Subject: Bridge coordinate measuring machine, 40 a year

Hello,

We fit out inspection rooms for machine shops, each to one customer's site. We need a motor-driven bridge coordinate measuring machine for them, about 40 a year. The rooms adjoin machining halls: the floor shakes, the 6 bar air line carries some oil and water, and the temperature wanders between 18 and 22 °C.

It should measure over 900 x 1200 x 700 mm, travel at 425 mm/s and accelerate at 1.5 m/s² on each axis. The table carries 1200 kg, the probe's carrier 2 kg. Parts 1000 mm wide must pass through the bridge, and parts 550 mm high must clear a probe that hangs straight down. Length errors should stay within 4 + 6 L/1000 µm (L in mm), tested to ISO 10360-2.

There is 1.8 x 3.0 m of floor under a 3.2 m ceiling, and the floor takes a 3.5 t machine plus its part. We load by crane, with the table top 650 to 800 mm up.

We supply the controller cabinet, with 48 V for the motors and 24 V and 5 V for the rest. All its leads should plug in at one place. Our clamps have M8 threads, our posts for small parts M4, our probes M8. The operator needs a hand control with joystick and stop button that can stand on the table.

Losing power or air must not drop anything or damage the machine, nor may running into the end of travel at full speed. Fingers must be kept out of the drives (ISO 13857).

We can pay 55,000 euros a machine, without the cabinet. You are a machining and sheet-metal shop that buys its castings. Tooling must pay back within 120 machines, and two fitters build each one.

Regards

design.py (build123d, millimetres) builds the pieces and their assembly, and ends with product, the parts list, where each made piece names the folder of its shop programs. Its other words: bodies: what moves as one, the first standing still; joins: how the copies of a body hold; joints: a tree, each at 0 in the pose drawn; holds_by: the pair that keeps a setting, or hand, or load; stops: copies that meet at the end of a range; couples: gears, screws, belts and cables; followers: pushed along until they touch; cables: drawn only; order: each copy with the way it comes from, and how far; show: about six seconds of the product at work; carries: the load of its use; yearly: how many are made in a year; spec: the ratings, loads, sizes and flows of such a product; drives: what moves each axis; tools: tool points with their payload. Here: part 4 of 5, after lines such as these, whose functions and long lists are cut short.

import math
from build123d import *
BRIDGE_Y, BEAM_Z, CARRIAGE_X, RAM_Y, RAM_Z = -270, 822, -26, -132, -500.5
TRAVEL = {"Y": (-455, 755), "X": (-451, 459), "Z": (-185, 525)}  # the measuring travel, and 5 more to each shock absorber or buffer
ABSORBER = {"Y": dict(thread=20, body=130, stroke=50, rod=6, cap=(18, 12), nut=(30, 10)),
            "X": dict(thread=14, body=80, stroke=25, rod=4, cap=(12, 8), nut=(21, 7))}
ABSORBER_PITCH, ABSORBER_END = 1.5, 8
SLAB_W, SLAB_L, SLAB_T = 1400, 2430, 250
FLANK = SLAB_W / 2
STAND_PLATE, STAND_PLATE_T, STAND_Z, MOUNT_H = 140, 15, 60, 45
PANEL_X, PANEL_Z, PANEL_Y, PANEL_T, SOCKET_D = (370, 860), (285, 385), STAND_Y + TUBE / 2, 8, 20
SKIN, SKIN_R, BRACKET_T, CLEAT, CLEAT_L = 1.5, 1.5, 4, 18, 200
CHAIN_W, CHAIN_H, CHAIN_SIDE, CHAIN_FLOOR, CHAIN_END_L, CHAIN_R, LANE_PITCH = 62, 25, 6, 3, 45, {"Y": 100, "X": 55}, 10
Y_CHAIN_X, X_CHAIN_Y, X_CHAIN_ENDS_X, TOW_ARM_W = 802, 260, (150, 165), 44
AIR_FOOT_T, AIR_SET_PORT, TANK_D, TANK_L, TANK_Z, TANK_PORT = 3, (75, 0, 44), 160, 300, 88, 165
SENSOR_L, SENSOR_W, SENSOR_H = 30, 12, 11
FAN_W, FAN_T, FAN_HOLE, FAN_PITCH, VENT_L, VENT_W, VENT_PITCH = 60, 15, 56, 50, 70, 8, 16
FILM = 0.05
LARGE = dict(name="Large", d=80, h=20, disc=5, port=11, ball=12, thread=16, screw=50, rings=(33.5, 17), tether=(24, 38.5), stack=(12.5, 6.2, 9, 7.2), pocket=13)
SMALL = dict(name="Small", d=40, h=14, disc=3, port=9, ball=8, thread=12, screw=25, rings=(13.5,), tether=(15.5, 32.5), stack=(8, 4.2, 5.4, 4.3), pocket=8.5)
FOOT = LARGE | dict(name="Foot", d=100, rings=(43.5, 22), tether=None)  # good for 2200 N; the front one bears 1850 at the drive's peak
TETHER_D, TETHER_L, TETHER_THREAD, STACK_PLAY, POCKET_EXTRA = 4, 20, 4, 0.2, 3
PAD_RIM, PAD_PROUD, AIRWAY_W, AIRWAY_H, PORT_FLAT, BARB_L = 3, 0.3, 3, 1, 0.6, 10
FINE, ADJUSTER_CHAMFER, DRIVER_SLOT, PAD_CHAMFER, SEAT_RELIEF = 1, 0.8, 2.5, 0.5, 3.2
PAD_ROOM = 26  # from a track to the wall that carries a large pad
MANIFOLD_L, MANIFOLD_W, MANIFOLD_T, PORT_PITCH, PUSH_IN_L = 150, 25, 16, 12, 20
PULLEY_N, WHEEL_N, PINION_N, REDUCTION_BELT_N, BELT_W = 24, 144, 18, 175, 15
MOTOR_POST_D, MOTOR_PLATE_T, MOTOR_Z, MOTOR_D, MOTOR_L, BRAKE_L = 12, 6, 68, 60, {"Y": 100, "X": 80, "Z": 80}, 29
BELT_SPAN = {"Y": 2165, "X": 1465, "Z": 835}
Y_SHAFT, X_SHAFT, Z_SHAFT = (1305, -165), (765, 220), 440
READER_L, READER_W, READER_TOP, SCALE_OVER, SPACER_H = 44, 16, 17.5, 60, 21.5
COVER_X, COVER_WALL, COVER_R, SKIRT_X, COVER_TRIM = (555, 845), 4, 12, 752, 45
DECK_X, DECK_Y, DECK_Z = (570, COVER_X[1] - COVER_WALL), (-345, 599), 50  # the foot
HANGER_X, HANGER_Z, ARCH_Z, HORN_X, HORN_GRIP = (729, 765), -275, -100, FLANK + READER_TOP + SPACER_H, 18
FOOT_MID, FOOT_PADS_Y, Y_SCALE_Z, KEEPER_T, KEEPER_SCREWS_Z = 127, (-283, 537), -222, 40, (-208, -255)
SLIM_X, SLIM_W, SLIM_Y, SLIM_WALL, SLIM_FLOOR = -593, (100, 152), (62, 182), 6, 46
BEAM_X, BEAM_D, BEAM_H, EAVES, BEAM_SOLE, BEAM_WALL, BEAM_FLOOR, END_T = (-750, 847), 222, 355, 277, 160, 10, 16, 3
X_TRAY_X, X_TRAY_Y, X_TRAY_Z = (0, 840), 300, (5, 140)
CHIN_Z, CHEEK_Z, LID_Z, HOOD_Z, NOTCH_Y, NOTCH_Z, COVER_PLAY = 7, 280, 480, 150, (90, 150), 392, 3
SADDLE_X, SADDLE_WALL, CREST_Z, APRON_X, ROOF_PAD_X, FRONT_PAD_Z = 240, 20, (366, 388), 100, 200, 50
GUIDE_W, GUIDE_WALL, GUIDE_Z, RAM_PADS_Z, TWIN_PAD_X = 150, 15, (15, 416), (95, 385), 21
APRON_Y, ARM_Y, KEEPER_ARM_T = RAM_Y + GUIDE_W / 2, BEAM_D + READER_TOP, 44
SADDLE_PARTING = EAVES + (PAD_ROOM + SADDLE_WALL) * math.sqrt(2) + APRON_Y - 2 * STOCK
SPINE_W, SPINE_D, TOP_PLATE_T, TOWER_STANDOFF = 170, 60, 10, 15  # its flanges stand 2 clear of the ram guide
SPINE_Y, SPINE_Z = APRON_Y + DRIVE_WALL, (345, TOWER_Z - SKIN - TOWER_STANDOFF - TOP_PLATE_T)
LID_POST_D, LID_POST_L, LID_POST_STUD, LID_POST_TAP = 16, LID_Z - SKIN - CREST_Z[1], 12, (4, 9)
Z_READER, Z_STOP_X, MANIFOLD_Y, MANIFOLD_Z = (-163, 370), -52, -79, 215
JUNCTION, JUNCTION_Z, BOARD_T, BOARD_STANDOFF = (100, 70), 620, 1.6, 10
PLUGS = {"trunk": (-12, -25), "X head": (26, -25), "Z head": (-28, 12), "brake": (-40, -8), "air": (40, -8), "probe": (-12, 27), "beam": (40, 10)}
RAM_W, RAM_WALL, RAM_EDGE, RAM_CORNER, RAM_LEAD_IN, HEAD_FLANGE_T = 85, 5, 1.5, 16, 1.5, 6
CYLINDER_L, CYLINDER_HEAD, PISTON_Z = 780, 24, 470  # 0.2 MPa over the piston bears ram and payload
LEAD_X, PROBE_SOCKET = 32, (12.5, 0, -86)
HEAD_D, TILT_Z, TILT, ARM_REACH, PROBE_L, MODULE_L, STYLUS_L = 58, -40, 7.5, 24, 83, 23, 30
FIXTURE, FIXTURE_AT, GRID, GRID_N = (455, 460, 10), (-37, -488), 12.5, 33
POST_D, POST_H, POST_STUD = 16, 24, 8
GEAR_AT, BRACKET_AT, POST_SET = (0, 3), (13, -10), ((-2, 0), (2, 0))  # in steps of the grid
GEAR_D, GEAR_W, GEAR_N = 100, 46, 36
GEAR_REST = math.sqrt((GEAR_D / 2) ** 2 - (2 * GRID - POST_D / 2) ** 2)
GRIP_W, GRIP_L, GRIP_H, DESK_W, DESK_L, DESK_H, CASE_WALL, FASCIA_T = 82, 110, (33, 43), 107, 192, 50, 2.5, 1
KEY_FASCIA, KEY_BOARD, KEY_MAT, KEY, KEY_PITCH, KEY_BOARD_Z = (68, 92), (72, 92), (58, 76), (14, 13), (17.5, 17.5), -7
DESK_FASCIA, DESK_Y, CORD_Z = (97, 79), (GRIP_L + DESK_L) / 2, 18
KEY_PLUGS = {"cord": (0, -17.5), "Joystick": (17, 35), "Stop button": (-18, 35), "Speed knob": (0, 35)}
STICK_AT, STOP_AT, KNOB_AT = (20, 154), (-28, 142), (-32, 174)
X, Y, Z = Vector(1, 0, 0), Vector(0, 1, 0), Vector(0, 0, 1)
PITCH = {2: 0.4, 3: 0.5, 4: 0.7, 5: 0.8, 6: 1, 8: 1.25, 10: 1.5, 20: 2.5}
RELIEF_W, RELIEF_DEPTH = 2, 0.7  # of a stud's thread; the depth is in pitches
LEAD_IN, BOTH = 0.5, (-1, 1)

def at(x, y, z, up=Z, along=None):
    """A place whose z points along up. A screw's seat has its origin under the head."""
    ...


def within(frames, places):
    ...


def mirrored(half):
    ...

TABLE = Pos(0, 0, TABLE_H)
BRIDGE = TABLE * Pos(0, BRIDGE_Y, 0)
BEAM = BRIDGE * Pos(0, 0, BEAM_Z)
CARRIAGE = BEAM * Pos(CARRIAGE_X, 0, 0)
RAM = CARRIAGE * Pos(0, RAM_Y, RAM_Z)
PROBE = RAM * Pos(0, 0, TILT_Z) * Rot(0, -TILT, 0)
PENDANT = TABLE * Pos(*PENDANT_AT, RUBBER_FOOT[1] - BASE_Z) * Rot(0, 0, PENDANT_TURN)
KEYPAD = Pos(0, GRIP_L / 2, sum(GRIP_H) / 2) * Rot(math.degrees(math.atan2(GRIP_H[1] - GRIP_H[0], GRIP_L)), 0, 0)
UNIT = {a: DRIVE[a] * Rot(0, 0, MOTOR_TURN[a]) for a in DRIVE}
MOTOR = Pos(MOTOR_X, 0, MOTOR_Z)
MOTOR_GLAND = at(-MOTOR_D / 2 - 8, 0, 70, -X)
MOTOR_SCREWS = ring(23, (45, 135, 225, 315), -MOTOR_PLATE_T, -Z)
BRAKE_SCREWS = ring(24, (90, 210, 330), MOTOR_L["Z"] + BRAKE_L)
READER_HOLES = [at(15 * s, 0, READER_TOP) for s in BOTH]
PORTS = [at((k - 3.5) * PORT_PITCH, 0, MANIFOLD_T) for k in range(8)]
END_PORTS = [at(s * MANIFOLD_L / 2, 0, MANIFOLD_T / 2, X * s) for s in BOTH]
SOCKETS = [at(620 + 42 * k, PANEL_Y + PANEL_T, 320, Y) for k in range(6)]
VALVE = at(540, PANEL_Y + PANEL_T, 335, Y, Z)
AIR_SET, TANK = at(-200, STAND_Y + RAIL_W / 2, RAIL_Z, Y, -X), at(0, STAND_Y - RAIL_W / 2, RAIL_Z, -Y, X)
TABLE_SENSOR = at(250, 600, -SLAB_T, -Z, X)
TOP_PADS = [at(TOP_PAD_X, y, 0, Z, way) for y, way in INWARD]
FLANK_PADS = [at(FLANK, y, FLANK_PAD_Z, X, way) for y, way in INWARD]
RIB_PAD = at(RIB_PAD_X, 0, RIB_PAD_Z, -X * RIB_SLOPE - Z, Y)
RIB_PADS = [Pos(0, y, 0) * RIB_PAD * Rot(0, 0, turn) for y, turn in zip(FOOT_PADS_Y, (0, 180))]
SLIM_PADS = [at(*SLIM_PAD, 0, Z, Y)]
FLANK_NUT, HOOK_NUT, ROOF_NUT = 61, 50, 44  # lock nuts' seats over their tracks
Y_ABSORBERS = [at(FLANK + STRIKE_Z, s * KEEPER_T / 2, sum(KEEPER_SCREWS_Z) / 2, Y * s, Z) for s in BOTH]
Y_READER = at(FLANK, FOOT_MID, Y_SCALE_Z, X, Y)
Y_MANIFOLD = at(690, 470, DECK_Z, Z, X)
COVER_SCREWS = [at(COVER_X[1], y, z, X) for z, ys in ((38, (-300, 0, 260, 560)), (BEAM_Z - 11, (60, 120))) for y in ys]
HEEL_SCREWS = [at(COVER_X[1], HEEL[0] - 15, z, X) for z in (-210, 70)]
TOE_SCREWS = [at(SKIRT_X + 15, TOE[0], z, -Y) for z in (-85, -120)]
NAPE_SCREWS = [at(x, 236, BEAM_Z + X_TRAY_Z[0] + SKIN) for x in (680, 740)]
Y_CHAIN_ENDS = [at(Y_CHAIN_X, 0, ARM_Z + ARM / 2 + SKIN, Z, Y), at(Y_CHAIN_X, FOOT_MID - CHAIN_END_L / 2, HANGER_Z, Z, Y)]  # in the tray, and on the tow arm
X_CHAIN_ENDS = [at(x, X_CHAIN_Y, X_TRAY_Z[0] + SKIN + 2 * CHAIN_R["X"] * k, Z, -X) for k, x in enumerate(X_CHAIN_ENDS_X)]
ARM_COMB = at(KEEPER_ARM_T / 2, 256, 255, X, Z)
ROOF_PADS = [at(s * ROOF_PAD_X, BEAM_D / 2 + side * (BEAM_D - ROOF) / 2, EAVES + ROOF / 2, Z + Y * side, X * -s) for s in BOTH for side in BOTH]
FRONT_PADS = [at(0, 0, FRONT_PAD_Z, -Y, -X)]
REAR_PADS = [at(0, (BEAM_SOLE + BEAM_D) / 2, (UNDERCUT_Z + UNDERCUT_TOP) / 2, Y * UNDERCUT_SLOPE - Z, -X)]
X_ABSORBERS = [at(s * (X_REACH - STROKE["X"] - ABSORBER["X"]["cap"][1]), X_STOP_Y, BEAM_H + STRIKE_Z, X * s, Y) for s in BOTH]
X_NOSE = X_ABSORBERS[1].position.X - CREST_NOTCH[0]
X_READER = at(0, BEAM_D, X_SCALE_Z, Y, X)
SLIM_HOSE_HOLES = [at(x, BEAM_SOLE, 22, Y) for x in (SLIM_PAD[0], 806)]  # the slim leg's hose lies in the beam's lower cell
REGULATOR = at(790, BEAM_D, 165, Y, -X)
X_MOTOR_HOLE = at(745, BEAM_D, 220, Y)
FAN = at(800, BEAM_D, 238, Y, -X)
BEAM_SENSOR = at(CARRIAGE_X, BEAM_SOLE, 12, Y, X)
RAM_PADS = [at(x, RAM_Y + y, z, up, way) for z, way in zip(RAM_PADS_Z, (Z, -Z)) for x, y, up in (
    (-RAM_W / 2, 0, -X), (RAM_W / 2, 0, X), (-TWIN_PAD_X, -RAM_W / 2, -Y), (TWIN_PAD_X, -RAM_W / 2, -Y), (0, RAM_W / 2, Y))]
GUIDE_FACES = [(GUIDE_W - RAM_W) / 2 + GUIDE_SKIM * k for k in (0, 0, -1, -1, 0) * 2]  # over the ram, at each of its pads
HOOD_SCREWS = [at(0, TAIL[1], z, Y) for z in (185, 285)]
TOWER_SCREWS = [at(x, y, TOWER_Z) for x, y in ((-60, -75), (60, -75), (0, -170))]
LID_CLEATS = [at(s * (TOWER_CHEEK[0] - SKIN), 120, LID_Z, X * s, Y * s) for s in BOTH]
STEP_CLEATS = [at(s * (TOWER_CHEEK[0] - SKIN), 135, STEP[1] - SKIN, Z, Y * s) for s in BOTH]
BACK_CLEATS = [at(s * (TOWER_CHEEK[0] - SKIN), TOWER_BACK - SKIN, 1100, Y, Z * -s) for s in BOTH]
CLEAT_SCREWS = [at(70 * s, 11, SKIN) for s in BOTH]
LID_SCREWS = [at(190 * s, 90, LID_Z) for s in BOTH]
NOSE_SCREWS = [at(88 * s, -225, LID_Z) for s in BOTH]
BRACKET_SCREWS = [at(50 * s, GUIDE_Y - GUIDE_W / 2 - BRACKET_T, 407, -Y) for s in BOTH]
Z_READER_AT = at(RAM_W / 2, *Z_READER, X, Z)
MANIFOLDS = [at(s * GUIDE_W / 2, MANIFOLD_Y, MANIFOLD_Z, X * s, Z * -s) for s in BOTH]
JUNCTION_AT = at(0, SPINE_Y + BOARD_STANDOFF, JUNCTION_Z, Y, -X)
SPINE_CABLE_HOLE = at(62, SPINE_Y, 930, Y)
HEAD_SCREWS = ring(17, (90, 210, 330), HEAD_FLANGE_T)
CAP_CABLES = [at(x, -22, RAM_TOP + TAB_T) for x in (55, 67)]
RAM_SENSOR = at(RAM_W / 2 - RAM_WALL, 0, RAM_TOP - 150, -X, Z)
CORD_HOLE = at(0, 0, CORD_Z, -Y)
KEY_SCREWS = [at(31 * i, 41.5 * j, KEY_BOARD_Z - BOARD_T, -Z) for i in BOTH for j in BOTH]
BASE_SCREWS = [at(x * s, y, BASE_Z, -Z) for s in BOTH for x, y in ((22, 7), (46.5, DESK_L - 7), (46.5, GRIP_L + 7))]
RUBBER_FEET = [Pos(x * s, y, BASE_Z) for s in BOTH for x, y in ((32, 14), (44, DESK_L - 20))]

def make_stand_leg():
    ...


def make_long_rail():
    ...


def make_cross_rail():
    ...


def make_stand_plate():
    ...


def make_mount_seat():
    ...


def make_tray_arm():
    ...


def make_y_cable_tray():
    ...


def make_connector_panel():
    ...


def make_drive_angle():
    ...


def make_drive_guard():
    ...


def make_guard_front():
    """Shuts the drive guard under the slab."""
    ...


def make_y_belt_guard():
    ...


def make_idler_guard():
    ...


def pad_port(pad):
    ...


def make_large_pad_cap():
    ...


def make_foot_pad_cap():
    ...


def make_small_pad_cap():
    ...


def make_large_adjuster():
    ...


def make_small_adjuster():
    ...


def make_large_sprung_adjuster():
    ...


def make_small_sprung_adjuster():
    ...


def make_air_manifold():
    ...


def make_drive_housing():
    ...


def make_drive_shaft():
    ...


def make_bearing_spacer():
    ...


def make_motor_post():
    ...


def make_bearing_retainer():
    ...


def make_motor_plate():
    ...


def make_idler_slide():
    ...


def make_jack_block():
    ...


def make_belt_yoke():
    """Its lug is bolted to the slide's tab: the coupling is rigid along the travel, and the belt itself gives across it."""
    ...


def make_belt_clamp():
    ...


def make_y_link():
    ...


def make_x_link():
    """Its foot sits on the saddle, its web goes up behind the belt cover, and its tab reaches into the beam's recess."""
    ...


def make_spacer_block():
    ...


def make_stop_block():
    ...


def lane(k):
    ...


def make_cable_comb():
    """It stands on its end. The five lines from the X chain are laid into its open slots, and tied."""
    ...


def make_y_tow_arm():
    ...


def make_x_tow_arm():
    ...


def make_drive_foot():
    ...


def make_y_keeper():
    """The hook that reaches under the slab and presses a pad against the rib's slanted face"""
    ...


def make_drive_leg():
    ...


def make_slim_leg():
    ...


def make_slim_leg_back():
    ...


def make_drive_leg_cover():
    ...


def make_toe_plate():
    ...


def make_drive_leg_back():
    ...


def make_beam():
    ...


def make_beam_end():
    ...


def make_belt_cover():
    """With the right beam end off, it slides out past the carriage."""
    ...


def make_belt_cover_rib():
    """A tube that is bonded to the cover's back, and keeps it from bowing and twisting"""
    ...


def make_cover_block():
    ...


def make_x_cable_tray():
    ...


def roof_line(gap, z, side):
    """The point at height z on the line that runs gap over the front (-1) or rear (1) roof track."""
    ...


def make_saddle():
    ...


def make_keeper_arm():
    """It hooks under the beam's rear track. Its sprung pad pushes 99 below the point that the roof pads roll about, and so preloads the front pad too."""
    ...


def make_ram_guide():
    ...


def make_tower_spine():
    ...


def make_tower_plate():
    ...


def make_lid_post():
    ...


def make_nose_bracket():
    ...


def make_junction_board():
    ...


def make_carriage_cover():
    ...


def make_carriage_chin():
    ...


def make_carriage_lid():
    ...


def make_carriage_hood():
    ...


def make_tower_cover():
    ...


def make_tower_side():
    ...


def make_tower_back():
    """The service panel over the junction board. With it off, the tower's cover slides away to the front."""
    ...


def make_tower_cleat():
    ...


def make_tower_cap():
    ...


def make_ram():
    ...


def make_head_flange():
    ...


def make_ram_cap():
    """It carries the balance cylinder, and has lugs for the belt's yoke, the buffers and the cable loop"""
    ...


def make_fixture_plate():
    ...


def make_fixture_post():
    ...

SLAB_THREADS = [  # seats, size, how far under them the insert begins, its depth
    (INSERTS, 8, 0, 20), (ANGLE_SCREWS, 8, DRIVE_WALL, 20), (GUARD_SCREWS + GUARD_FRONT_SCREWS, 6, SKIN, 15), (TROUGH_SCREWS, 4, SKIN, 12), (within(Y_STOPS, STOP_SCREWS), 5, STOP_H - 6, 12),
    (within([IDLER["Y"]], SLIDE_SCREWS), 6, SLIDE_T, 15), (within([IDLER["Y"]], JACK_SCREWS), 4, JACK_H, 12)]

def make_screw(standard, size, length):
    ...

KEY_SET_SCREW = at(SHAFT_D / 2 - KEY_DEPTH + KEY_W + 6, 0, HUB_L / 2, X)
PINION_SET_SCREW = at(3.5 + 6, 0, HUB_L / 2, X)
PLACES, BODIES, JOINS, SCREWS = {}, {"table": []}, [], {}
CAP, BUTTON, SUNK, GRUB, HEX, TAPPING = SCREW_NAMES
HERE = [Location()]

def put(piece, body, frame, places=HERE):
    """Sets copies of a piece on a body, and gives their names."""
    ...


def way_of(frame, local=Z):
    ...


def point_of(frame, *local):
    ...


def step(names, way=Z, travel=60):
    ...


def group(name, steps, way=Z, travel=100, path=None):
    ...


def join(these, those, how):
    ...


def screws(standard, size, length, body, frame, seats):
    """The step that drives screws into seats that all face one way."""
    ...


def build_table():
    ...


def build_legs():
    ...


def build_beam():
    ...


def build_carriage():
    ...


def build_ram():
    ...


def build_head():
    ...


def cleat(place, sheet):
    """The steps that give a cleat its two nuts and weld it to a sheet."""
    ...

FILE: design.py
def build_covers():
    wrap, chin, lid, tower, side, back, cap = (put(piece, "carriage", CARRIAGE) for piece in (
        "Carriage cover", "Carriage chin", "Carriage lid", "Tower cover", "Tower side", "Tower back", "Tower cap"))
    join(chin + lid, wrap, "weld")  # TIG, dressed flush before painting
    join(side + cap, tower, "weld")
    join(cap, side, "weld")
    on_lid = [s for place in LID_CLEATS for s in cleat(place, lid)]
    in_tower = [s for place, sheet in zip(STEP_CLEATS + BACK_CLEATS, (tower, side) * 2) for s in cleat(place, sheet)]
    fixings = [screws(BUTTON, 4, 8, "carriage", CARRIAGE * place, CLEAT_SCREWS) for place in LID_CLEATS + STEP_CLEATS + BACK_CLEATS]
    panel = put("Drive leg back", "bridge", BRIDGE)
    nuts = [put(piece, "bridge", BRIDGE, within(seats, [at(0, 0, -grip - SKIN, -Z)])) for piece, seats, grip in (("Clinch nut M5", HEEL_SCREWS, COVER_WALL), ("Clinch nut M4", NAPE_SCREWS, SKIN))]
    join(nuts[0] + nuts[1], panel, "press")
    toe, toe_nuts = put("Toe plate", "bridge", BRIDGE), put("Clinch nut M4", "bridge", BRIDGE, within(TOE_SCREWS, [at(0, 0, -COVER_WALL - SKIN, -Z)]))
    join(toe_nuts, toe, "press")
    boot = [{"put": toe}, step(toe_nuts, Y, 10), step(put("Drive leg cover", "bridge", BRIDGE), -Y, 1050), screws(BUTTON, 4, 10, "bridge", BRIDGE, TOE_SCREWS)]
    return [*group("leg cover", boot, -Y, 1050), screws(BUTTON, 5, 12, "bridge", BRIDGE, COVER_SCREWS),
            *group("service panel", [{"put": panel}, step(nuts[0], -X, 10), step(nuts[1], -Z, 10)], Y, 150),
            screws(BUTTON, 5, 12, "bridge", BRIDGE, HEEL_SCREWS), screws(BUTTON, 4, 8, "bridge", BRIDGE, NAPE_SCREWS),
            step(put("Lid post", "carriage", CARRIAGE, within(LID_SCREWS, [Pos(0, 0, -SKIN - LID_POST_L)]))), step(put("Nose bracket", "carriage", CARRIAGE), -Y),
            screws(CAP, 5, 16, "carriage", CARRIAGE, BRACKET_SCREWS), step(put("Carriage hood", "carriage", CARRIAGE), Y, 200), screws(BUTTON, 4, 8, "carriage", CARRIAGE, HOOD_SCREWS),
            *group("carriage cover", [{"put": wrap}, step(chin, -Z), step(lid), *on_lid], -Y, 560), screws(BUTTON, 4, 8, "carriage", CARRIAGE, LID_SCREWS + NOSE_SCREWS),
            step(put("Tower standoff", "carriage", CARRIAGE, within(TOWER_SCREWS, [Pos(0, 0, -SKIN - TOWER_STANDOFF)]))),
            *group("tower cover", [{"put": tower}, step(side, X), step(cap), *in_tower], path=[[0, 0, 4], [0, -560, 0]]),
            screws(BUTTON, 4, 8, "carriage", CARRIAGE, TOWER_SCREWS), *fixings[:2], step(back, Y, 300), *fixings[2:]]


def build_pendant(slab):
    keypad, desk, cord = PENDANT * KEYPAD, PENDANT * Pos(0, 0, DESK_H), PENDANT * CORD_HOLE
    case, fascias = put("Pendant case", "table", PENDANT), put("Key fascia", "table", keypad) + put("Desk fascia", "table", PENDANT)
    join(fascias, case, "glue")
    base, feet = put("Pendant base", "table", PENDANT), put("Rubber foot", "table", PENDANT, RUBBER_FEET)
    join(feet, base, "glue")
    join(feet, slab, "rests")
    controls = (("Joystick", STICK_AT), ("Stop button", STOP_AT), ("Speed knob", KNOB_AT))
    steps = [{"put": case}, step(fascias[:1], way_of(keypad)), step(fascias[1:]), step(put("Key mat", "table", keypad), way_of(keypad, -Z), 12),
             {"put": put("Key board", "table", keypad, [Pos(0, 0, KEY_BOARD_Z - BOARD_T)]), "path": [[0, 0, -4], [0, 6, 0], [0, 0, -50]]},
             screws(TAPPING, 2.2, 6.5, "table", keypad, KEY_SCREWS),
             step(put("Stop collar", "table", desk, [Pos(*STOP_AT)])), step([put(piece, "table", desk, [Pos(*place)])[0] for piece, place in controls]),
             step([put(f"{piece} nut", "table", desk, [Pos(*place, -CASE_WALL - 3)])[0] for piece, place in controls], -Z),
             step(put("Cable gland", "table", cord), way_of(cord), 10), step(put("Gland nut", "table", cord, [Pos(0, 0, -CASE_WALL - 3)]), way_of(cord, -Z), 5),
             step(base, -Z), screws(TAPPING, 2.9, 13, "table", PENDANT, BASE_SCREWS), step(feet, -Z)]
    return group("pendant", steps)


def build_fixture(slab):
    top = TABLE * Pos(*FIXTURE_AT, FIXTURE[2])
    plate = put("Fixture plate", "table", TABLE * Pos(*FIXTURE_AT))
    gear_at, flange_at = (top * Pos(GRID * i, GRID * j) for i, j in (GEAR_AT, BRACKET_AT))
    posts = [put("Fixture post", "table", frame, [Pos(GRID * i, GRID * j) for i, j in (*POST_SET, (0, front))]) for frame, front in ((gear_at, -4), (flange_at, -2))]
    gear = put("Sample gear", "table", gear_at, [at(0, 6 - GEAR_W, POST_H + GEAR_REST, -Y, X)])
    flange = put("Sample flange", "table", flange_at, [Pos(0, -8, POST_H)])
    join(plate, slab, "rests")
    join(gear * 3 + flange * 3, posts[0] + posts[1], "rests")
    return [step(plate), step(posts[0] + posts[1], Z, 12), step(gear + flange, Z, 20)]


# The slim leg is held by hand or by a prop until the beam is on
SLAB, ORDER = build_table()
ORDER += [*build_legs(), *build_beam(), *build_carriage(), *build_ram(), *build_covers(), *build_fixture(SLAB), *build_head(), *build_pendant(SLAB)]


# ---- Cables and hoses. The controller's cabinet is left out: all ends at the connector panel.
# 48 V from three servo amplifiers, by sockets 2, 4 and 5 (2 x 1.5 mm2 and a tachometer pair): the Y motor takes 3.2 A and is limited to 5.3 A;
# the X and Z motors take 1.6 A, and are limited to 2.7 and 1.9 A.
# 24 V, 1 A, by socket 6 and the signal trunk to the junction board: brake 0.38 A (switched on the board), fan 0.05 A, pressure switch, and the board's 5 V.
# 5 V, 0.3 A, from the junction board: X and Z read heads with their home and limit sensors, the probe, and the temperature sensors of beam and ram,
# through which the leads go on to fan and probe; their signals return by the trunk.
# 5 V, 0.12 A, by socket 3: the Y read head and the stone's temperature sensor. 24 V, 0.13 A, by socket 3: the solenoid valve.
# The controller corrects each scale by its sensor; the workpiece's clip-on sensor plugs into the cabinet.
# 5 V, 0.05 A, by socket 1: the pendant. Both contacts of its stop button, in series with the pressure switch, hold in the cabinet's safety relay.
# When it drops, the amplifiers brake at their current limits (stop category 1: Y within 50, X within 35), and 0.3 s later the motor contactor
# and the Z brake's output open. The contactor's break contacts put braking resistors across the armatures (Y 3.3 ohms, X and Z 6.8),
# so that after a power cut too the bridge stops within 100 and the carriage within 60.
# The shock absorbers take a slide at full speed with its drive still pushing: 38 J on Y, 11 J on X.
# Air, 0.6 MPa from the shop's line: the air set filters it and holds it at 0.55; then valve, check valve and reservoir, foot manifold (7 pads and the
# balance regulator), two carriage manifolds (16 pads), pressure switch at the far end. Without air or power the reservoir floats the pads for 3 s.
# No mains comes to the machine: each rail is fused in the cabinet, and the stud on the connector panel bonds the stand to its earth.
# Each lead has a plug at both ends, and is laid in finished: the chains' crossbars snap open, the comb is open, and the grommets are slit.
CABLES, Y_LOOP, X_LOOP, Z_LOOP = [], -430, 400, 585
X_RETURN_Z = X_CHAIN_ENDS[0].position.Z + CHAIN_H / 2


def run(body, frame, d, *corners):
    """A fixed stretch of cable, with its corners rounded to more than three diameters."""
    points = [Vector(point_of(frame, *c)) for c in corners]
    ways = [(b - a).normalized() for a, b in zip(points, points[1:])]
    out = [(points[0], ways[0])]
    for p, a, b in zip(points[1:], ways, ways[1:]):
        reach = 3.3 * d * math.tan(math.radians(a.get_angle(b)) / 2)
        out += [(p - a * reach, a), (p + b * reach, b)]
    return [[body, [round(v, 2) for v in p], [round(v, 4) for v in way]] for p, way in (*out, (points[-1], ways[-1]))]


def cable(d, *runs, finish="black rubber"):
    CABLES.append({"d": d, "finish": finish, "through": [p for body, frame, *corners in runs for p in run(body, frame, d, *corners)]})


def hose(d, *runs):
    cable(d, *runs, finish="blue plastic")


def sensor_plug(place, s, out=0):
    return point_of(place, s * (SENSOR_L / 2 + out), 0, SENSOR_H / 2)


def barb_tip(pad, place):
    return point_of(place * Pos(0, 0, FILM) * pad_port(pad), 0, 0, BARB_L)


def port_tip(frame, k):
    return point_of(frame * PORTS[k], 0, 0, BARB_L)


def end_tip(frame, k):
    return point_of(frame * END_PORTS[k], 0, 0, PUSH_IN_L)


def gland(axis, out=0):
    return point_of(UNIT[axis] * MOTOR * MOTOR_GLAND, 0, 0, out)


def from_socket(n):
    return point_of(SOCKETS[n], 0, 0, -14), point_of(SOCKETS[n], 0, 0, -60)


def to_plug(name):
    return point_of(JUNCTION_AT, *PLUGS[name], 34), point_of(JUNCTION_AT, *PLUGS[name], BOARD_T)


def y_loop(k, start, onward):
    """The runs on each side of the bend of the chain that rolls in the tray beside the slab."""
    x, (low, high) = Y_CHAIN_X + (k - 2) * LANE_PITCH, (end.position.Z + CHAIN_H / 2 for end in Y_CHAIN_ENDS)
    return ("table", Location(), *start, (x, 450, low), (x, Y_LOOP, low)), ("bridge", BRIDGE, (x, Y_LOOP - BRIDGE_Y, high), (x, FOOT_MID + 30, high), *onward(x, high))


def up_the_leg(y, x_top, y_top):
    return lambda x, z: [(x, y, z), (815, y, -60), (815, y, 90), (x_top, y_top, BEAM_Z - 50), (x_top, y_top, BEAM_Z - 20)]


def x_loop(k, start, *onward):
    """The runs on each side of the bend of the chain that rolls behind the beam. Lane 4 lies outermost."""
    ring_no, x, high = (k + 1) % 5, KEEPER_ARM_T / 2 + lane(k), X_RETURN_Z + 2 * CHAIN_R["X"]
    y, turn = X_CHAIN_Y + (2 - ring_no) * LANE_PITCH, X_TRAY_X[0] + (1 + ring_no) * LANE_PITCH
    return (("bridge", BEAM, *start, (turn, start[-1][1], X_RETURN_Z), (turn, y, X_RETURN_Z), (X_LOOP, y, X_RETURN_Z)),
            ("carriage", CARRIAGE, (X_LOOP - CARRIAGE_X, y, high), (x, y, high), (x, ARM_COMB.position.Y, 215), *[(x if c[0] is None else c[0], *c[1:]) for c in onward]))


def x_return(k):
    return BEAM_SOLE + 18 + LANE_PITCH * k


def x_rise(k, x):
    return (x, x_return(k), -15), (x, x_return(k), X_RETURN_Z)


def lay_chains():
    for side, z in ((i * (CHAIN_W - CHAIN_SIDE) / 2, j * (CHAIN_H - CHAIN_SIDE) / 2) for i in BOTH for j in BOTH):
        low, high = (point_of(end, 0, side, CHAIN_H / 2 + s * z) for end, s in zip(Y_CHAIN_ENDS, BOTH))
        cable(CHAIN_SIDE, ("table", Location(), low, (low[0], Y_LOOP, low[2])), ("bridge", BRIDGE, (high[0], Y_LOOP - BRIDGE_Y, high[2]), high), finish="black plastic")
        low, high = (point_of(end, 0, side, CHAIN_H / 2 + s * z) for end, s in zip(X_CHAIN_ENDS, BOTH))
        cable(CHAIN_SIDE, ("bridge", BEAM, low, (X_LOOP, *low[1:])), ("carriage", CARRIAGE, (X_LOOP - CARRIAGE_X, *high[1:]), high), finish="black plastic")


def z_loop(k):
    """The corners on the spine and on the ram of the loop that hangs in the tower."""
    x, y, top = CAP_CABLES[k].position
    z = SPINE_CABLE_HOLE.position.Z
    return [(x, -30, z), (x, -72, z), (x, -72, Z_LOOP)], [(x, y, Z_LOOP - RAM_Z), (x, y, top + 16 + 26 * (1 - k))]


def lay_power_and_signals():
    y, z = ARM_COMB.position.Y, LID_Z + 25
    cable(7, ("table", TABLE, gland("Y"), gland("Y", 28), (465, *gland("Y", 28)[1:]), (465, Y_SHAFT[0], -460), (600, 900, -460), (600, 700, -460), (SOCKETS[1].position.X, 700, -405),
              point_of(TABLE.inverse() * SOCKETS[1], 0, 0, -14)))
    hole = X_MOTOR_HOLE.position
    cable(7, *y_loop(1, from_socket(3), up_the_leg(500, 795, 222)), ("bridge", BEAM, (795, 222, -15), (795, 222, 40), (hole.X, 252, 120), (hole.X, 252, hole.Z), (hole.X, *gland("X")[1:]), gland("X")))
    cable(7, *y_loop(2, from_socket(4), up_the_leg(520, 775, x_return(2))), *x_loop(2, x_rise(2, 775), (None, y, 434), gland("Z", 26), gland("Z")))
    cable(7, *y_loop(4, from_socket(5), up_the_leg(540, 755, x_return(1))), *x_loop(1, x_rise(1, 755), (None, y, z), (None, -5, z), *to_plug("trunk")), finish="grey rubber")
    cable(4, *y_loop(0, [*from_socket(2), (778, 620, 320)], lambda x, z: [(x, 235, z), (FLANK + 10, 235, Y_SCALE_Z), point_of(Y_READER, READER_L / 2, 0, 10)]))
    cable(4, ("carriage", CARRIAGE, point_of(X_READER, -READER_L / 2, 0, 10), point_of(X_READER, -56, 0, 10), (-56, y, 260), (-56, y, z), (-56, -5, z), *to_plug("X head")))
    cable(4, ("carriage", CARRIAGE, point_of(Z_READER_AT, READER_L / 2, 0, 10), point_of(Z_READER_AT, 118, 0, 10), (93, -130, 488), (93, -5, 488), (93, -5, 600), *to_plug("Z head")))
    x, _, top = point_of(UNIT["Z"] * MOTOR)
    cable(3, ("carriage", CARRIAGE, (x, 115, top + 28), (x, 115, 470), (66, 115, 470), (66, 115, z), (66, -5, z), (66, -5, 560), *to_plug("brake")))
    turn = sensor_plug(BEAM_SENSOR, -1, 20)
    cable(4, *x_loop(4, [sensor_plug(BEAM_SENSOR, -1), turn, (turn[0], 200, X_RETURN_Z)], (None, y, 300), (30, 270, 440), (30, 262, 485), (30, 230, z), (-40, 12, z),
                     point_of(JUNCTION_AT, *PLUGS["beam"], 51), to_plug("beam")[1]))
    start = sensor_plug(BEAM_SENSOR, 1)
    cable(3, ("bridge", BEAM, start, (814, *start[1:]), (814, 262, 120), (814, 262, 194), point_of(FAN, -14, -44, 8), point_of(FAN, -14, -FAN_W / 2, 8)))
    turn = sensor_plug(TABLE * TABLE_SENSOR, 1, 60)
    cable(3, ("table", Location(), sensor_plug(TABLE * TABLE_SENSOR, 1), turn, (*turn[:2], 405), (520, turn[1], 405), point_of(SOCKETS[2], 0, 0, -120)[:2] + [345],
              (SOCKETS[2].position + Vector(-6, -60, 0)), (SOCKETS[2].position + Vector(-6, -14, 0))))
    x, _, top = point_of(MANIFOLDS[0] * END_PORTS[1], 0, 0, 30)
    cable(3, ("carriage", CARRIAGE, (x, MANIFOLD_Y, top), (x, MANIFOLD_Y, 335), (-110, MANIFOLD_Y, 335), (-110, -30, 440), (-78, -30, 460), (-78, -5, 600), *to_plug("air")))
    cable(3, ("table", Location(), point_of(VALVE, 0, -4, 68), point_of(VALVE, 0, -4, 85), point_of(VALVE, 65, 60, 85), point_of(SOCKETS[2], 0, 0, -40)[:2] + [400],
              (SOCKETS[2].position + Vector(0, -40, 6)), (SOCKETS[2].position + Vector(0, -14, 6))))
    spine, ram = z_loop(0)
    slack = [(LEAD_X * (-1) ** k, 0, 290 - 60 * k) for k in range(5)]  # the head draws this out of the ram as it swivels
    cable(2.5, ("carriage", CARRIAGE, *to_plug("probe")[::-1], (spine[0][0], -30, 760), *spine),
          ("ram", RAM, *ram, (LEAD_X, 0, ram[-1][2]), sensor_plug(RAM_SENSOR, 1)))
    cable(2.5, ("ram", RAM, sensor_plug(RAM_SENSOR, -1), *slack, (LEAD_X, 0, -50)), ("probe", PROBE, point_of(Pos(*PROBE_SOCKET), 0, 0, 8), PROBE_SOCKET))
    bend = point_of(PENDANT, 0, -30, CORD_Z)
    front = (bend[0], -SLAB_L / 2 - 30, bend[2])
    cable(5, ("table", Location(), point_of(PENDANT * KEYPAD, *KEY_PLUGS["cord"], KEY_BOARD_Z - BOARD_T), point_of(PENDANT, 0, 16, CORD_Z), bend, front, (*front[:2], 380), (front[0], -830, 380), (500, -830, 380),
              (500, 600, 380), *from_socket(0)[::-1]), finish="#b9b5a8 rubber")
    for name, place, depth in (("Joystick", STICK_AT, 26), ("Stop button", STOP_AT, 32), ("Speed knob", KNOB_AT, 14)):
        plug = point_of(KEYPAD, *KEY_PLUGS[name], KEY_BOARD_Z - BOARD_T)
        cable(2.5, ("table", PENDANT, (*place, DESK_H - depth), (*place, 8), (*plug[:2], 8), plug))


def lay_bridge_air():
    y = Y_MANIFOLD.position.Y
    (reach, _, z), inlet = AIR_SET_PORT, point_of(VALVE, 70, -4, 16)
    down = point_of(AIR_SET, reach + 40, 0, z)
    bow = [(-470 + 230 * math.cos(a), 290 + 480 * math.sin(a), 4) for a in map(math.radians, range(130, 330, 12))]  # the supply hose, on the floor
    hose(8, ("table", Location(), (-560, 1200, 4), (-560, 800, 4), *bow, (down[0], 290, 4), (*down[:2], 4), down, point_of(AIR_SET, reach, 0, z)))
    hose(8, ("table", Location(), point_of(AIR_SET, -reach, 0, z), point_of(AIR_SET, -480, 0, z), (345, *inlet[1:]), inlet, point_of(VALVE, 35, -4, 16)))
    x, _, z = outlet = point_of(VALVE, -66, -4, 16)
    hose(8, ("table", Location(), point_of(VALVE, -35, -4, 16), outlet, (x, TANK.position.Y - TANK_Z, z), (310, TANK.position.Y - TANK_Z, z),
             point_of(TANK, TANK_PORT + 75, 0, TANK_Z), point_of(TANK, TANK_PORT, 0, TANK_Z)))
    hose(8, *y_loop(3, [point_of(TANK, -TANK_PORT, 0, TANK_Z), point_of(TANK, -TANK_PORT - 40, 0, TANK_Z), (-TANK_PORT - 40, 520, z), (560, 520, z), (690, 520, 305), (Y_CHAIN_X + LANE_PITCH, 520, 305)],
                    lambda x, z: [(x, y, z), (x, *end_tip(Y_MANIFOLD, 1)[1:]), end_tip(Y_MANIFOLD, 1)]))
    x, _, z = end_tip(MANIFOLDS[1], 0)
    hose(8, ("bridge", BRIDGE, end_tip(Y_MANIFOLD, 0), (567, *end_tip(Y_MANIFOLD, 0)[1:]), (567, y, 130), (690, x_return(0), BEAM_Z - 50), (690, x_return(0), BEAM_Z - 20)),
         *x_loop(0, x_rise(0, 690), (None, ARM_COMB.position.Y, 396), (None, 190, 396), (174, 190, 396), (174, 40, 396), (174, -20, z + 28), (174, MANIFOLD_Y, z + 28), (x, MANIFOLD_Y, z + 28), (x, MANIFOLD_Y, z)))
    first, second = port_tip(Y_MANIFOLD, 0), port_tip(Y_MANIFOLD, 1)
    back = SLIM_Y[1] - 5
    (left, _, z), (right, _, _) = (point_of(Pos(0, 0, BEAM_Z) * hole) for hole in SLIM_HOSE_HOLES)
    hose(4, ("bridge", BRIDGE, first, (*first[:2], 150), (right, 190, BEAM_Z - 50), (right, 190, z), (right, 115, z), (left, 115, z),
             (left, back, z), (left, back, LARGE["port"]), barb_tip(LARGE, SLIM_PADS[0])))
    inlet, outlet = (point_of(REGULATOR, 35 * s, -4, 16) for s in BOTH)
    hose(4, ("bridge", BRIDGE, second, (*second[:2], 150), (822, 190, BEAM_Z - 50), (822, 190, BEAM_Z + 20), (840, inlet[1], BEAM_Z + 110), (840, inlet[1], BEAM_Z + inlet[2]), (*inlet[:2], BEAM_Z + inlet[2])))
    spine, ram = z_loop(1)
    z = ram[-1][2]
    hose(4, *x_loop(3, [outlet, (732, *outlet[1:]), (732, x_return(3), X_RETURN_Z)], (None, ARM_COMB.position.Y, LID_Z + 25), (None, -30, LID_Z + 25),
                    (spine[0][0], -30, 760), *spine), ("ram", RAM, *ram, (ram[0][0], -50, z), (0, -50, z), (0, -19, z)))
    for k, pad in enumerate(TOP_PADS + FLANK_PADS + RIB_PADS):
        port, tip, down, z = port_tip(Y_MANIFOLD, 7 - k), barb_tip(FOOT if k < 2 else LARGE, pad), y + 30 + 12 * k, ARCH_Z - 10 - 5 * k
        arch = point_of(pad, 125 - 12 * (k // 2), 0, 0)[1]
        last = ([(FLANK + 14, z), (FLANK + 14, tip[2])], [(tip[0], z)], [(HORN_X + 10, z), (HORN_X + 10, HANGER_Z), (tip[0], HANGER_Z)])[k // 2]
        hose(4, ("bridge", BRIDGE, port, (*port[:2], 105), (port[0], down, 105), (786, down, 105), (786, down, z), (786, arch, z), *[(u, arch, w) for u, w in last], (tip[0], arch, tip[2]), tip))


def lay_carriage_air():
    x, _, z = end_tip(MANIFOLDS[1], 1)
    hose(8, ("carriage", CARRIAGE, *mirrored([(x, MANIFOLD_Y, z), (x, MANIFOLD_Y, 62), (x, -226, 62)])))
    clear, crest = PAD_ROOM + SADDLE_WALL + 4, CREST_Z[1] + 3  # the hoses of the rear pads lie on the saddle, away from the tracks
    for side, (s, block) in enumerate(zip(BOTH, MANIFOLDS)):
        def feed(k, pad, place, way):
            """From port k outward, and by corners (x on this side, y, z; None keeps the port's height) to a pad."""
            x, y, z = port_tip(block, k)
            hose(4, ("carriage", CARRIAGE, (x, y, z), (s * way[0][0], y, z), *[(s * u, v, z if w is None else w) for u, v, w in way], barb_tip(pad, place)))

        def over_the_saddle(u):
            return [(u, *roof_line(clear, z, -1)) for z in (SADDLE_PARTING + 8, crest)]

        front, rear = ROOF_PADS[2 * side:2 * side + 2]
        feed(2, LARGE, front, [(118, -15, None), (118, -15, EAVES), (118, *barb_tip(LARGE, front)[1:])])
        feed(1, LARGE, rear, [*over_the_saddle(126), (126, *roof_line(LARGE["port"], crest, 1)), (126, *barb_tip(LARGE, rear)[1:])])
        if s < 0:
            feed(0, LARGE, FRONT_PADS[0], [(118, -15, None), (70, -15, None), (70, *barb_tip(LARGE, FRONT_PADS[0])[1:])])
        else:
            feed(0, LARGE, REAR_PADS[0], [*over_the_saddle(140), (140, 70, crest + 5), (-38, *roof_line(clear, crest, 1)), (-38, *roof_line(clear, 320, 1)),
                                          (-38, 250, 140), (-80, 230, 120), (-80, *barb_tip(LARGE, REAR_PADS[0])[1:])])
        gap = RAM_W / 2 + FILM + SMALL["port"]
        feed(3, SMALL, RAM_PADS[4 + 5 * side], [(118, -110, None), (54, -110, None), (54, RAM_Y + gap, None), (0, RAM_Y + gap, None)])
        for level, (twin, flank) in enumerate(((4, 5), (7, 6))[::-s]):
            feed(twin, SMALL, RAM_PADS[5 * level + 2 + side], [(118, -155, None), (54, -155, None), (54, RAM_Y - gap, None), (TWIN_PAD_X, RAM_Y - gap, None)])
            feed(flank, SMALL, RAM_PADS[5 * level + side], [(118, RAM_Y, None), (gap, RAM_Y, None)])


lay_chains()
lay_power_and_signals()
lay_bridge_air()
lay_carriage_air()


# ---- Materials, finishes and what is bought
def thread(seat, size, start, end, male=False, pitch=None):
    return {"male": male, "d": size, "pitch": pitch or PITCH[size], "from": point_of(seat, 0, 0, start), "to": point_of(seat, 0, 0, end)}


def male(size, start, end, pitch=None):
    return [thread(Location(), size, start, end, True, pitch)]


def female(seats, size, start, end, pitch=None):
    return [thread(seat, size, start, end, False, pitch) for seat in seats]


def bought(name, material, finish, grams, threads=(), **more):
    return {"bought": name, "material": material, "finish": finish, "grams": grams, **({"threads": threads} if threads else {}), **more}


BAR, PROFILE, SHEET, CASTING, STEEL = "aluminium 6061-T6", "aluminium 6063-T6", "aluminium 5052-H32", "aluminium A356", "mild steel S235"
WHITE, DARK, BRONZE = "#d6d5d0 paint", "dark grey paint", "#6f5c45 anodised aluminium"
MADE = {
    (STEEL, DARK): ("Stand leg", "Long rail", "Cross rail", "Stand plate", "Mount seat", "Tray arm", "Connector panel"),
    ("steel DC01", DARK): ("Y cable tray", "Drive guard", "Guard front", "Y belt guard", "Idler guard"),
    (STEEL, "zinc steel"): ("Bearing retainer", "Jack block", "Ram cap", "Nose bracket", "Y tow arm", "X tow arm", "Pendant base"),
    ("steel C45", "zinc steel"): ("Idler slide",),
    ("alloy steel 42CrMo4", "blackened steel"): ("Large adjuster", "Small adjuster", "Large sprung adjuster", "Small sprung adjuster", "Drive shaft"),
    (BAR, "aluminium"): ("Drive angle", "Foot pad cap", "Large pad cap", "Small pad cap", "Air manifold", "Drive housing", "Bearing spacer", "Motor plate", "Belt yoke", "Belt clamp",
                         "Spacer block", "Stop block", "Y keeper", "Keeper arm", "Ram guide", "Tower spine", "Tower plate", "Lid post", "Y link", "X link", "Cover block"),
    (BAR, "#ebe6e0 anodised aluminium"): ("Ram", "Head flange"),
    (BAR, "#8d8670 anodised aluminium"): ("Fixture plate",),
    (BAR, "#1c1c1e anodised aluminium"): ("Fixture post",),
    (PROFILE, BRONZE): ("Beam",),
    (PROFILE, "aluminium"): ("Belt cover rib",),
    (CASTING, WHITE): ("Drive foot", "Slim leg"),
    (CASTING, "aluminium"): ("Drive leg", "Saddle"),
    (SHEET, WHITE): ("Slim leg back", "Drive leg back", "Toe plate", "Beam end", "Belt cover", "X cable tray", "Carriage cover", "Carriage chin", "Carriage lid", "Carriage hood",
                     "Tower cover", "Tower side", "Tower back", "Tower cap", "Tower cleat"),
    (SHEET, "#1c1c1e anodised aluminium"): ("Desk fascia", "Key fascia"),
    ("phenolic laminate", "brown plastic"): ("Motor post",),  # it keeps the motor's heat out of the frame
    ("PP", "#d6d5d0 plastic"): ("Drive leg cover",),
    ("acetal (POM)", "black plastic"): ("Cable comb",),
    ("PA12", "#e6e0d4 plastic"): ("Pendant case",),
    ("silicone", "#d0d0d0 rubber"): ("Key mat",),
    ("FR4", "green plastic"): ("Key board", "Junction board"),
}
PIECES = {name: {"folder": name.lower().replace(" ", "_"), "material": material, "finish": finish} for (material, finish), names in MADE.items() for name in names}
for name, threads in {
    "Large adjuster": male(LARGE["thread"], 0, LARGE["screw"], FINE),
    "Small adjuster": male(SMALL["thread"], 0, SMALL["screw"], FINE),
    "Large sprung adjuster": male(LARGE["thread"], 0, LARGE["screw"] + POCKET_EXTRA, FINE),
    "Small sprung adjuster": male(SMALL["thread"], 0, SMALL["screw"] + POCKET_EXTRA, FINE),
    "Drive foot": female(TOP_PADS, 16, PAD_ROOM, DECK_Z, FINE) + female(FLANK_PADS, 16, 31, FLANK_NUT, FINE),
    "Y keeper": female([RIB_PAD], 16, PAD_ROOM, HOOK_NUT, FINE) + female(Y_ABSORBERS[:1], ABSORBER["Y"]["thread"], 0, -KEEPER_T, ABSORBER_PITCH),
    "Slim leg": female(SLIM_PADS, 16, 30, SLIM_FLOOR, FINE),
    "Saddle": female(ROOF_PADS, 16, PAD_ROOM, ROOF_NUT, FINE) + female(FRONT_PADS, 16, PAD_ROOM, -APRON_Y, FINE) + female(LID_SCREWS, 6, CREST_Z[1] - LID_Z, CREST_Z[0] - LID_Z)
    + female(X_ABSORBERS, ABSORBER["X"]["thread"], -X_NOSE, -62, ABSORBER_PITCH),
    "Keeper arm": female(REAR_PADS, 16, PAD_ROOM, HOOK_NUT, FINE),
    "Ram guide": [thread(pad, 12, face - GUIDE_WALL, face, False, FINE) for pad, face in zip(RAM_PADS, GUIDE_FACES)],
    "Stand plate": female(HERE, 20, 0, STAND_PLATE_T),
    "Lid post": male(6, -RELIEF_W, -LID_POST_STUD),
    "Fixture post": male(4, -RELIEF_W, -POST_STUD),
    "Fixture plate": female([(TABLE * Pos(*FIXTURE_AT)).inverse() * post for post in PLACES["Fixture post"]], 4, 0, -FIXTURE[2]),
}.items():
    PIECES[name]["threads"] = threads

SERVO = "brushed DC servo motor with tachometer and plug, 48 V 3.2 A, 125 W, 0.6 N m at 2000 rpm, 1.5 N m peak"
X_SERVO = "brushed DC servo motor with tachometer and plug, 48 V 1.6 A, 63 W, 0.3 N m at 2000 rpm, 0.75 N m peak"
Z_SERVO = X_SERVO + ", second shaft end"
Y_SHOCK, X_SHOCK = "hydraulic shock absorber M20 x 1.5, stroke 50, 60 J", "hydraulic shock absorber M14 x 1.5, stroke 25, 25 J"
CHAIN = "end bracket, sold with its energy chain 62 x 25 with snap-open crossbars"
BRAKE = "spring-applied brake 1 N m, 24 V, bore 8, 56 x 29"
IDLER_UNIT = "idler pulley HTD 5M, 24 teeth, 15 mm belt, with two ball bearings, bore 6"
CYLINDER = "low-friction counterbalance air cylinder 25 x 720, piston on a steel wire"
HEAD = "manual indexing probe head with locking swivel and tilt, M8 probe mount"
WIRE_END = SPINE_Z[1] + TOP_PLATE_T - PISTON_Z
PIECES |= {piece: {"bought": code} for piece, (*_, code) in SCREWS.items()}
PIECES |= {f"{axis} belt": bought(f"timing belt HTD 5M, 15 wide, steel cords, joined endless, {2 * span + PULLEY_N * 5} long", "rubber", "black rubber", round(0.12 * span), flexible=True)
           for axis, span in BELT_SPAN.items()}
PIECES |= {f"{axis} scale": bought(f"self-adhesive optical tape scale, 20 um pitch, with home and limit marks, {high - low + 2 * SCALE_OVER} long", "steel", "gold", round((high - low) / 40))
           for axis, (low, high) in TRAVEL.items()}
PIECES |= {
    "Granite table": bought("granite surface plate 1400 x 2430 x 250, lapped, with guide rib and bonded stainless inserts", "granite", "#55574f stone", 2520000,
                            [t for seats, size, skip, depth in SLAB_THREADS for t in female(seats, size, -skip, -skip - depth)]),
    "Levelling foot": bought("steel machine foot M20 x 80, base 100, 2500 kg", "steel", "zinc steel", 1100, male(20, 28, 108)),
    "Isolating mount": bought("rubber-metal isolating mount 140 x 45, M20 stud, 2500 kg", "steel and rubber", "black rubber", 2000, male(20, 0, -14)),
    "Lock nut M20": {"bought": "ISO4035 M20"}, "Lock nut M16": {"bought": "ISO4035 M16x1"}, "Lock nut M12": {"bought": "ISO4035 M12x1"}, "Nut M6": {"bought": "ISO4032 M6"},
    "Ball 12": {"bought": "BALL 12"}, "Ball 8": {"bought": "BALL 8"}, "Dowel": {"bought": "ISO2338 8x24"},
    "Clinch nut M4": {"bought": "CLINCH M4"}, "Clinch nut M5": {"bought": "CLINCH M5"},
    "Bearing inner ring": {"bought": "BEARING 6201"}, "Bearing outer ring": {"bought": "BEARING 6201"},
    "Panel socket": bought("keyed push-pull feed-through socket M20 x 1, plugged from both sides, with 4 contacts of 15 A or 26 of 2 A", "brass", "nickel", 18, male(SOCKET_D, 0, -12, FINE)),
    "Socket nut": bought("panel nut M20 x 1", "brass", "nickel", 4, female(HERE, SOCKET_D, 0, 3, FINE)),
    "Solenoid valve": bought("3/2 solenoid air valve, 24 V 3 W, push-in ports 8 mm", "aluminium", "black plastic", 190),
    "Air set": bought("air set on a bracket: 5 um filter with water trap, 0.01 um coalescing filter, precision regulator and gauge, push-in ports 8 mm", "aluminium", "black paint", 800),
    "Air reservoir": bought("air reservoir 5 l, 1.1 MPa, with a check valve in its inlet, push-in ports 8 mm", "stainless steel", "stainless steel", 3100),
    "Fan": bought("axial fan 60 x 60 x 15, 24 V 1.2 W, with finger guard", "PBT", "black plastic", 25),
    "Temperature sensor": bought("1-Wire temperature sensor, 0.1 K, 5 V, in a block with a feed-through plug at each end", "aluminium", "black plastic", 8),
    "Y chain end": bought(f"{CHAIN}, R 100, 1010 long", "PA6", "black plastic", 18),
    "X chain end": bought(f"{CHAIN}, R 55, 685 long", "PA6", "black plastic", 18),
    "Y shock absorber": bought(Y_SHOCK, "steel", "blackened steel", 230, male(20, 0, -ABSORBER["Y"]["body"], ABSORBER_PITCH)), "Y absorber rod": bought(Y_SHOCK, "steel", "steel", 35),
    "X shock absorber": bought(X_SHOCK, "steel", "blackened steel", 70, male(14, 0, -ABSORBER["X"]["body"], ABSORBER_PITCH)), "X absorber rod": bought(X_SHOCK, "steel", "steel", 12),
    "Y absorber nut": {"bought": "ISO4035 M20x1.5"}, "X absorber nut": {"bought": "ISO4035 M14x1.5"}, "Rubber foot": {"bought": "FOOT 10x5"},
    "Large disc springs": bought("stack of 9 disc springs DIN 2093 A 12.5 in series, free length 9", "spring steel", "blackened steel", 4.6),
    "Small disc springs": bought("stack of 9 disc springs DIN 2093 A 8 in series, free length 5.4", "spring steel", "blackened steel", 1),
    "Diamond dowel": bought("diamond locating pin 8 m6 x 24, hardened", "steel", "steel", 7.5),
    "Balance regulator": bought("relieving precision air regulator 0.05 to 0.4 MPa, push-in ports", "aluminium", "aluminium", 170),
    "Pressure switch": bought("air pressure switch, closes at 0.5 MPa, 24 V, M10 x 1", "brass", "brass", 35, male(10, 0, -6, FINE)),
    "Push-in fitting": bought("push-in fitting M10 x 1 for 8 mm tube, with coated thread", "brass", "nickel", 12, male(10, 0, -6, FINE)),
    "Hose barb": bought("barb fitting M5 for 4 mm tube, with coated thread", "brass", "brass", 1.6, male(5, 0, -3.5)),
    "Foot graphite disc": bought("porous graphite disc 94 x 5, lapped", "graphite", "#2b2b2b plastic", 61),
    "Large graphite disc": bought("porous graphite disc 74 x 5, lapped", "graphite", "#2b2b2b plastic", 38),
    "Small graphite disc": bought("porous graphite disc 34 x 3, lapped", "graphite", "#2b2b2b plastic", 5),

    "Large grommet": bought("slit push-in cable grommet for a 22 mm hole", "rubber", "black rubber", 1.3),
    "Small grommet": bought("slit push-in cable grommet for a 7 mm hole", "rubber", "black rubber", 0.2),
    "Cable gland": bought("cable gland M8 x 1 with strain relief, for 5 mm cable", "PA6", "#b9b5a8 plastic", 0.8, male(8, 0, -6, FINE)),
    "Gland nut": bought("panel nut M8 x 1", "PA6", "#b9b5a8 plastic", 0.2, female(HERE, 8, 0, 3, FINE)),
    "Shoulder screw": bought("socket shoulder screw, shoulder 4 x 20, thread M3", "steel", "blackened steel", 3, male(3, -TETHER_L, -TETHER_L - TETHER_THREAD)),
    "Buffer": bought("rubber buffer 15 x 15, one stud M4 x 6", "rubber", "black rubber", 6, male(4, 0, -6)),
    "Read head": bought("optical encoder read head, 0.5 um, 5 V 120 mA, with home and limit sensors", "zinc", "black plastic", 45, female(READER_HOLES, 4, 0, -8)),
    "Parallel key": bought("parallel key DIN 6885 A 4 x 4 x 22", "steel C45", "steel", 2.7),
    "Drive pulley": bought("timing pulley HTD 5M, 24 teeth, 15 mm belt, bore 12, keyway", "aluminium 6061", "aluminium", 59, female([KEY_SET_SCREW], 5, 0, -5.7)),
    "Reduction pulley": bought("timing pulley HTD 3M, 144 teeth, 15 mm belt, bore 12, keyway", "aluminium 6061", "aluminium", 500, female([KEY_SET_SCREW], 5, 0, -5.7)),
    "Motor pinion": bought("timing pulley HTD 3M, 18 teeth, 15 mm belt, bore 8", "aluminium 6061", "aluminium", 14, female([PINION_SET_SCREW], 4, 0.5, -5.5)),
    "Reduction belt": bought("timing belt HTD 3M, 15 wide, endless, 525 long, 175 teeth", "rubber", "black rubber", 20, flexible=True),
    "Idler hub": bought(IDLER_UNIT, "steel", "steel", 25), "Idler wheel": bought(IDLER_UNIT, "aluminium 6061", "aluminium", 42),
    "Servo motor": bought(SERVO, "steel", "black paint", 1000, female(MOTOR_SCREWS, 4, -MOTOR_PLATE_T, -MOTOR_PLATE_T - 8)),
    "Servo motor rotor": bought(SERVO, "steel", "steel", 450),
    "X motor": bought(X_SERVO, "steel", "black paint", 800, female(MOTOR_SCREWS, 4, -MOTOR_PLATE_T, -MOTOR_PLATE_T - 8)),
    "X motor rotor": bought(X_SERVO, "steel", "steel", 335),
    "Z motor": bought(Z_SERVO, "steel", "black paint", 800, female(MOTOR_SCREWS, 4, -MOTOR_PLATE_T, -MOTOR_PLATE_T - 8) + female(BRAKE_SCREWS, 3, -BRAKE_L, -BRAKE_L - 8)),
    "Z motor rotor": bought(Z_SERVO, "steel", "steel", 345),
    "Brake": bought(BRAKE, STEEL, "zinc steel", 305), "Brake disc": bought(BRAKE, "steel hub, aluminium disc with linings", "black linings", 25),
    "Balance cylinder": bought(CYLINDER, "aluminium", "aluminium", 330), "Balance piston": bought(CYLINDER, "steel", "steel", 65, male(6, WIRE_END - 24, WIRE_END + 12)),
    "Board standoff": bought("hexagon standoff M3 x 10, male-female", "brass", "nickel", 2, male(3, 0, -6) + female(HERE, 3, BOARD_STANDOFF, BOARD_STANDOFF - 7.5)),
    "Tower standoff": bought(f"hexagon standoff M4 x {TOWER_STANDOFF}, male-female", "brass", "nickel", 7, male(4, 0, -8) + female(HERE, 4, TOWER_STANDOFF, TOWER_STANDOFF - 10)),
    "Head mount": bought(HEAD, "aluminium", "black paint", 45, female(HEAD_SCREWS, 3, -HEAD_FLANGE_T, -HEAD_FLANGE_T - 8)),
    "Head swivel": bought(HEAD, "aluminium", "black paint", 190),
    "Head arm": bought(HEAD, "aluminium", "black paint", 55, female(HERE, 8, -ARM_REACH, 9 - ARM_REACH)),
    "Touch probe": bought("kinematic touch-trigger probe with stylus module, M8 mount, M2 stylus", "stainless steel", "stainless steel", 95,
                          male(8, 0, 7) + female(HERE, 2, -PROBE_L - MODULE_L, 4 - PROBE_L - MODULE_L)),
    "Stylus": bought("stylus M2 x 30 with 4 mm ruby ball", "steel", "steel", 1, male(2, 0, 3)),
    "Sample gear": bought("customer's workpiece: a gear", "steel", "#77705f polished steel", 2500),
    "Sample flange": bought("customer's workpiece: a flange", "steel", "blackened steel", 320, prop=True),
    "Joystick": bought("three-axis Hall joystick with boot, 5 V, M30 x 1 bush", "PA6", "black plastic", 85, male(30, 0, -10, FINE)),
    "Joystick nut": bought("panel nut M30 x 1", "PA6", "black plastic", 2, female(HERE, 30, 0, 3, FINE)),
    "Stop button": bought("emergency stop button 16 mm, 24 mm head, twist release, 2 NC", "PA6", "red plastic", 16, male(16, 0, -10, FINE)),
    "Stop button nut": bought("panel nut M16 x 1", "PA6", "black plastic", 1, female(HERE, 16, 0, 3, FINE)),
    "Stop collar": bought("yellow collar for a 16 mm stop button", "PC", "yellow plastic", 1),
    "Speed knob": bought("potentiometer 10 k with knob, M7 x 0.75 bush", "PA6", "black plastic", 5, male(7, 0, -7, 0.75)),
    "Speed knob nut": bought("panel nut M7 x 0.75", "brass", "nickel", 1, female(HERE, 7, 0, 3, 0.75)),
}


def copies(name, piece):
    return [place * piece for place in PLACES[name]]


def screw_copies(name):
    return copies(name, make_screw(*SCREWS[name][:3]))


if __name__ == "__main__":
    assembly = Compound(children=[
        *copies("Stand leg", make_stand_leg()),  # Stand leg
        *copies("Stand plate", make_stand_plate()),  # Stand plate
        *copies("Long rail", make_long_rail()),  # Long rail
        *copies("Cross rail", make_cross_rail()),  # Cross rail
        *copies("Mount seat", make_mount_seat()),  # Mount seat
        *copies("Tray arm", make_tray_arm()),  # Tray arm
        *copies("Y cable tray", make_y_cable_tray()),  # Y cable tray
        *copies("Connector panel", make_connector_panel()),  # Connector panel
        *copies("Cable comb", make_cable_comb()),  # Cable comb
        *copies("Drive angle", make_drive_angle()),  # Drive angle
        *copies("Guard front", make_guard_front()),  # Guard front
        *copies("Drive housing", make_drive_housing()),  # Drive housing
        *copies("Drive shaft", make_drive_shaft()),  # Drive shaft
        *copies("Motor plate", make_motor_plate()),  # Motor plate
        *copies("Bearing spacer", make_bearing_spacer()),  # Bearing spacer
        *copies("Bearing retainer", make_bearing_retainer()),  # Bearing retainer
        *copies("Motor post", make_motor_post()),  # Motor post
        *copies("Idler slide", make_idler_slide()),  # Idler slide
        *copies("Jack block", make_jack_block()),  # Jack block
        *copies("Belt clamp", make_belt_clamp()),  # Belt clamp
        *copies("Belt yoke", make_belt_yoke()),  # Belt yoke
        *copies("Foot pad cap", make_foot_pad_cap()),  # Foot pad cap
        *copies("Large pad cap", make_large_pad_cap()),  # Large pad cap
        *copies("Large adjuster", make_large_adjuster()),  # Large adjuster
        *copies("Large sprung adjuster", make_large_sprung_adjuster()),  # Large sprung adjuster
        *copies("Drive foot", make_drive_foot()),  # Drive foot
        *copies("Y belt guard", make_y_belt_guard()),  # Y belt guard
        *copies("Idler guard", make_idler_guard()),  # Idler guard
        *copies("Stop block", make_stop_block()),  # Stop block
        *copies("Drive guard", make_drive_guard()),  # Drive guard
        *copies("Spacer block", make_spacer_block()),  # Spacer block
        *copies("Y link", make_y_link()),  # Y link
        *copies("Y tow arm", make_y_tow_arm()),  # Y tow arm
        *copies("Air manifold", make_air_manifold()),  # Air manifold
        *copies("Y keeper", make_y_keeper()),  # Y keeper
        *copies("Drive leg", make_drive_leg()),  # Drive leg
        *copies("Slim leg", make_slim_leg()),  # Slim leg
        *copies("Beam", make_beam()),  # Beam
        *copies("Slim leg back", make_slim_leg_back()),  # Slim leg back
        *copies("X link", make_x_link()),  # X link
        *copies("Beam end", make_beam_end()),  # Beam end
        *copies("Cover block", make_cover_block()),  # Cover block
        *copies("Belt cover", make_belt_cover()),  # Belt cover
        *copies("Belt cover rib", make_belt_cover_rib()),  # Belt cover rib
        *copies("Saddle", make_saddle()),  # Saddle
        *copies("Keeper arm", make_keeper_arm()),  # Keeper arm
        *copies("X tow arm", make_x_tow_arm()),  # X tow arm
        *copies("X cable tray", make_x_cable_tray()),  # X cable tray
        *copies("Small pad cap", make_small_pad_cap()),  # Small pad cap
        *copies("Small adjuster", make_small_adjuster()),  # Small adjuster
        *copies("Small sprung adjuster", make_small_sprung_adjuster()),  # Small sprung adjuster
        *copies("Ram guide", make_ram_guide()),  # Ram guide
        *copies("Tower spine", make_tower_spine()),  # Tower spine
        *copies("Junction board", make_junction_board()),  # Junction board
        *copies("Ram", make_ram()),  # Ram
        *copies("Ram cap", make_ram_cap()),  # Ram cap
        *copies("Tower plate", make_tower_plate()),  # Tower plate
        *copies("Carriage cover", make_carriage_cover()),  # Carriage cover
        *copies("Carriage chin", make_carriage_chin()),  # Carriage chin
        *copies("Carriage lid", make_carriage_lid()),  # Carriage lid
        *copies("Tower cover", make_tower_cover()),  # Tower cover
        *copies("Tower side", make_tower_side()),  # Tower side
        *copies("Tower back", make_tower_back()),  # Tower back
        *copies("Tower cap", make_tower_cap()),  # Tower cap
        *copies("Tower cleat", make_tower_cleat()),  # Tower cleat
        *copies("Drive leg back", make_drive_leg_back()),  # Drive leg back
        *copies("Toe plate", make_toe_plate()),  # Toe plate
        *copies("Drive leg cover", make_drive_leg_cover()),  # Drive leg cover
        *copies("Lid post", make_lid_post()),  # Lid post
        *copies("Nose bracket", make_nose_bracket()),  # Nose bracket
        *copies("Carriage hood", make_carriage_hood()),  # Carriage hood
        *copies("Fixture plate", make_fixture_plate()),  # Fixture plate
        *copies("Fixture post", make_fixture_post()),  # Fixture post
        *copies("Head flange", make_head_flange()),  # Head flange
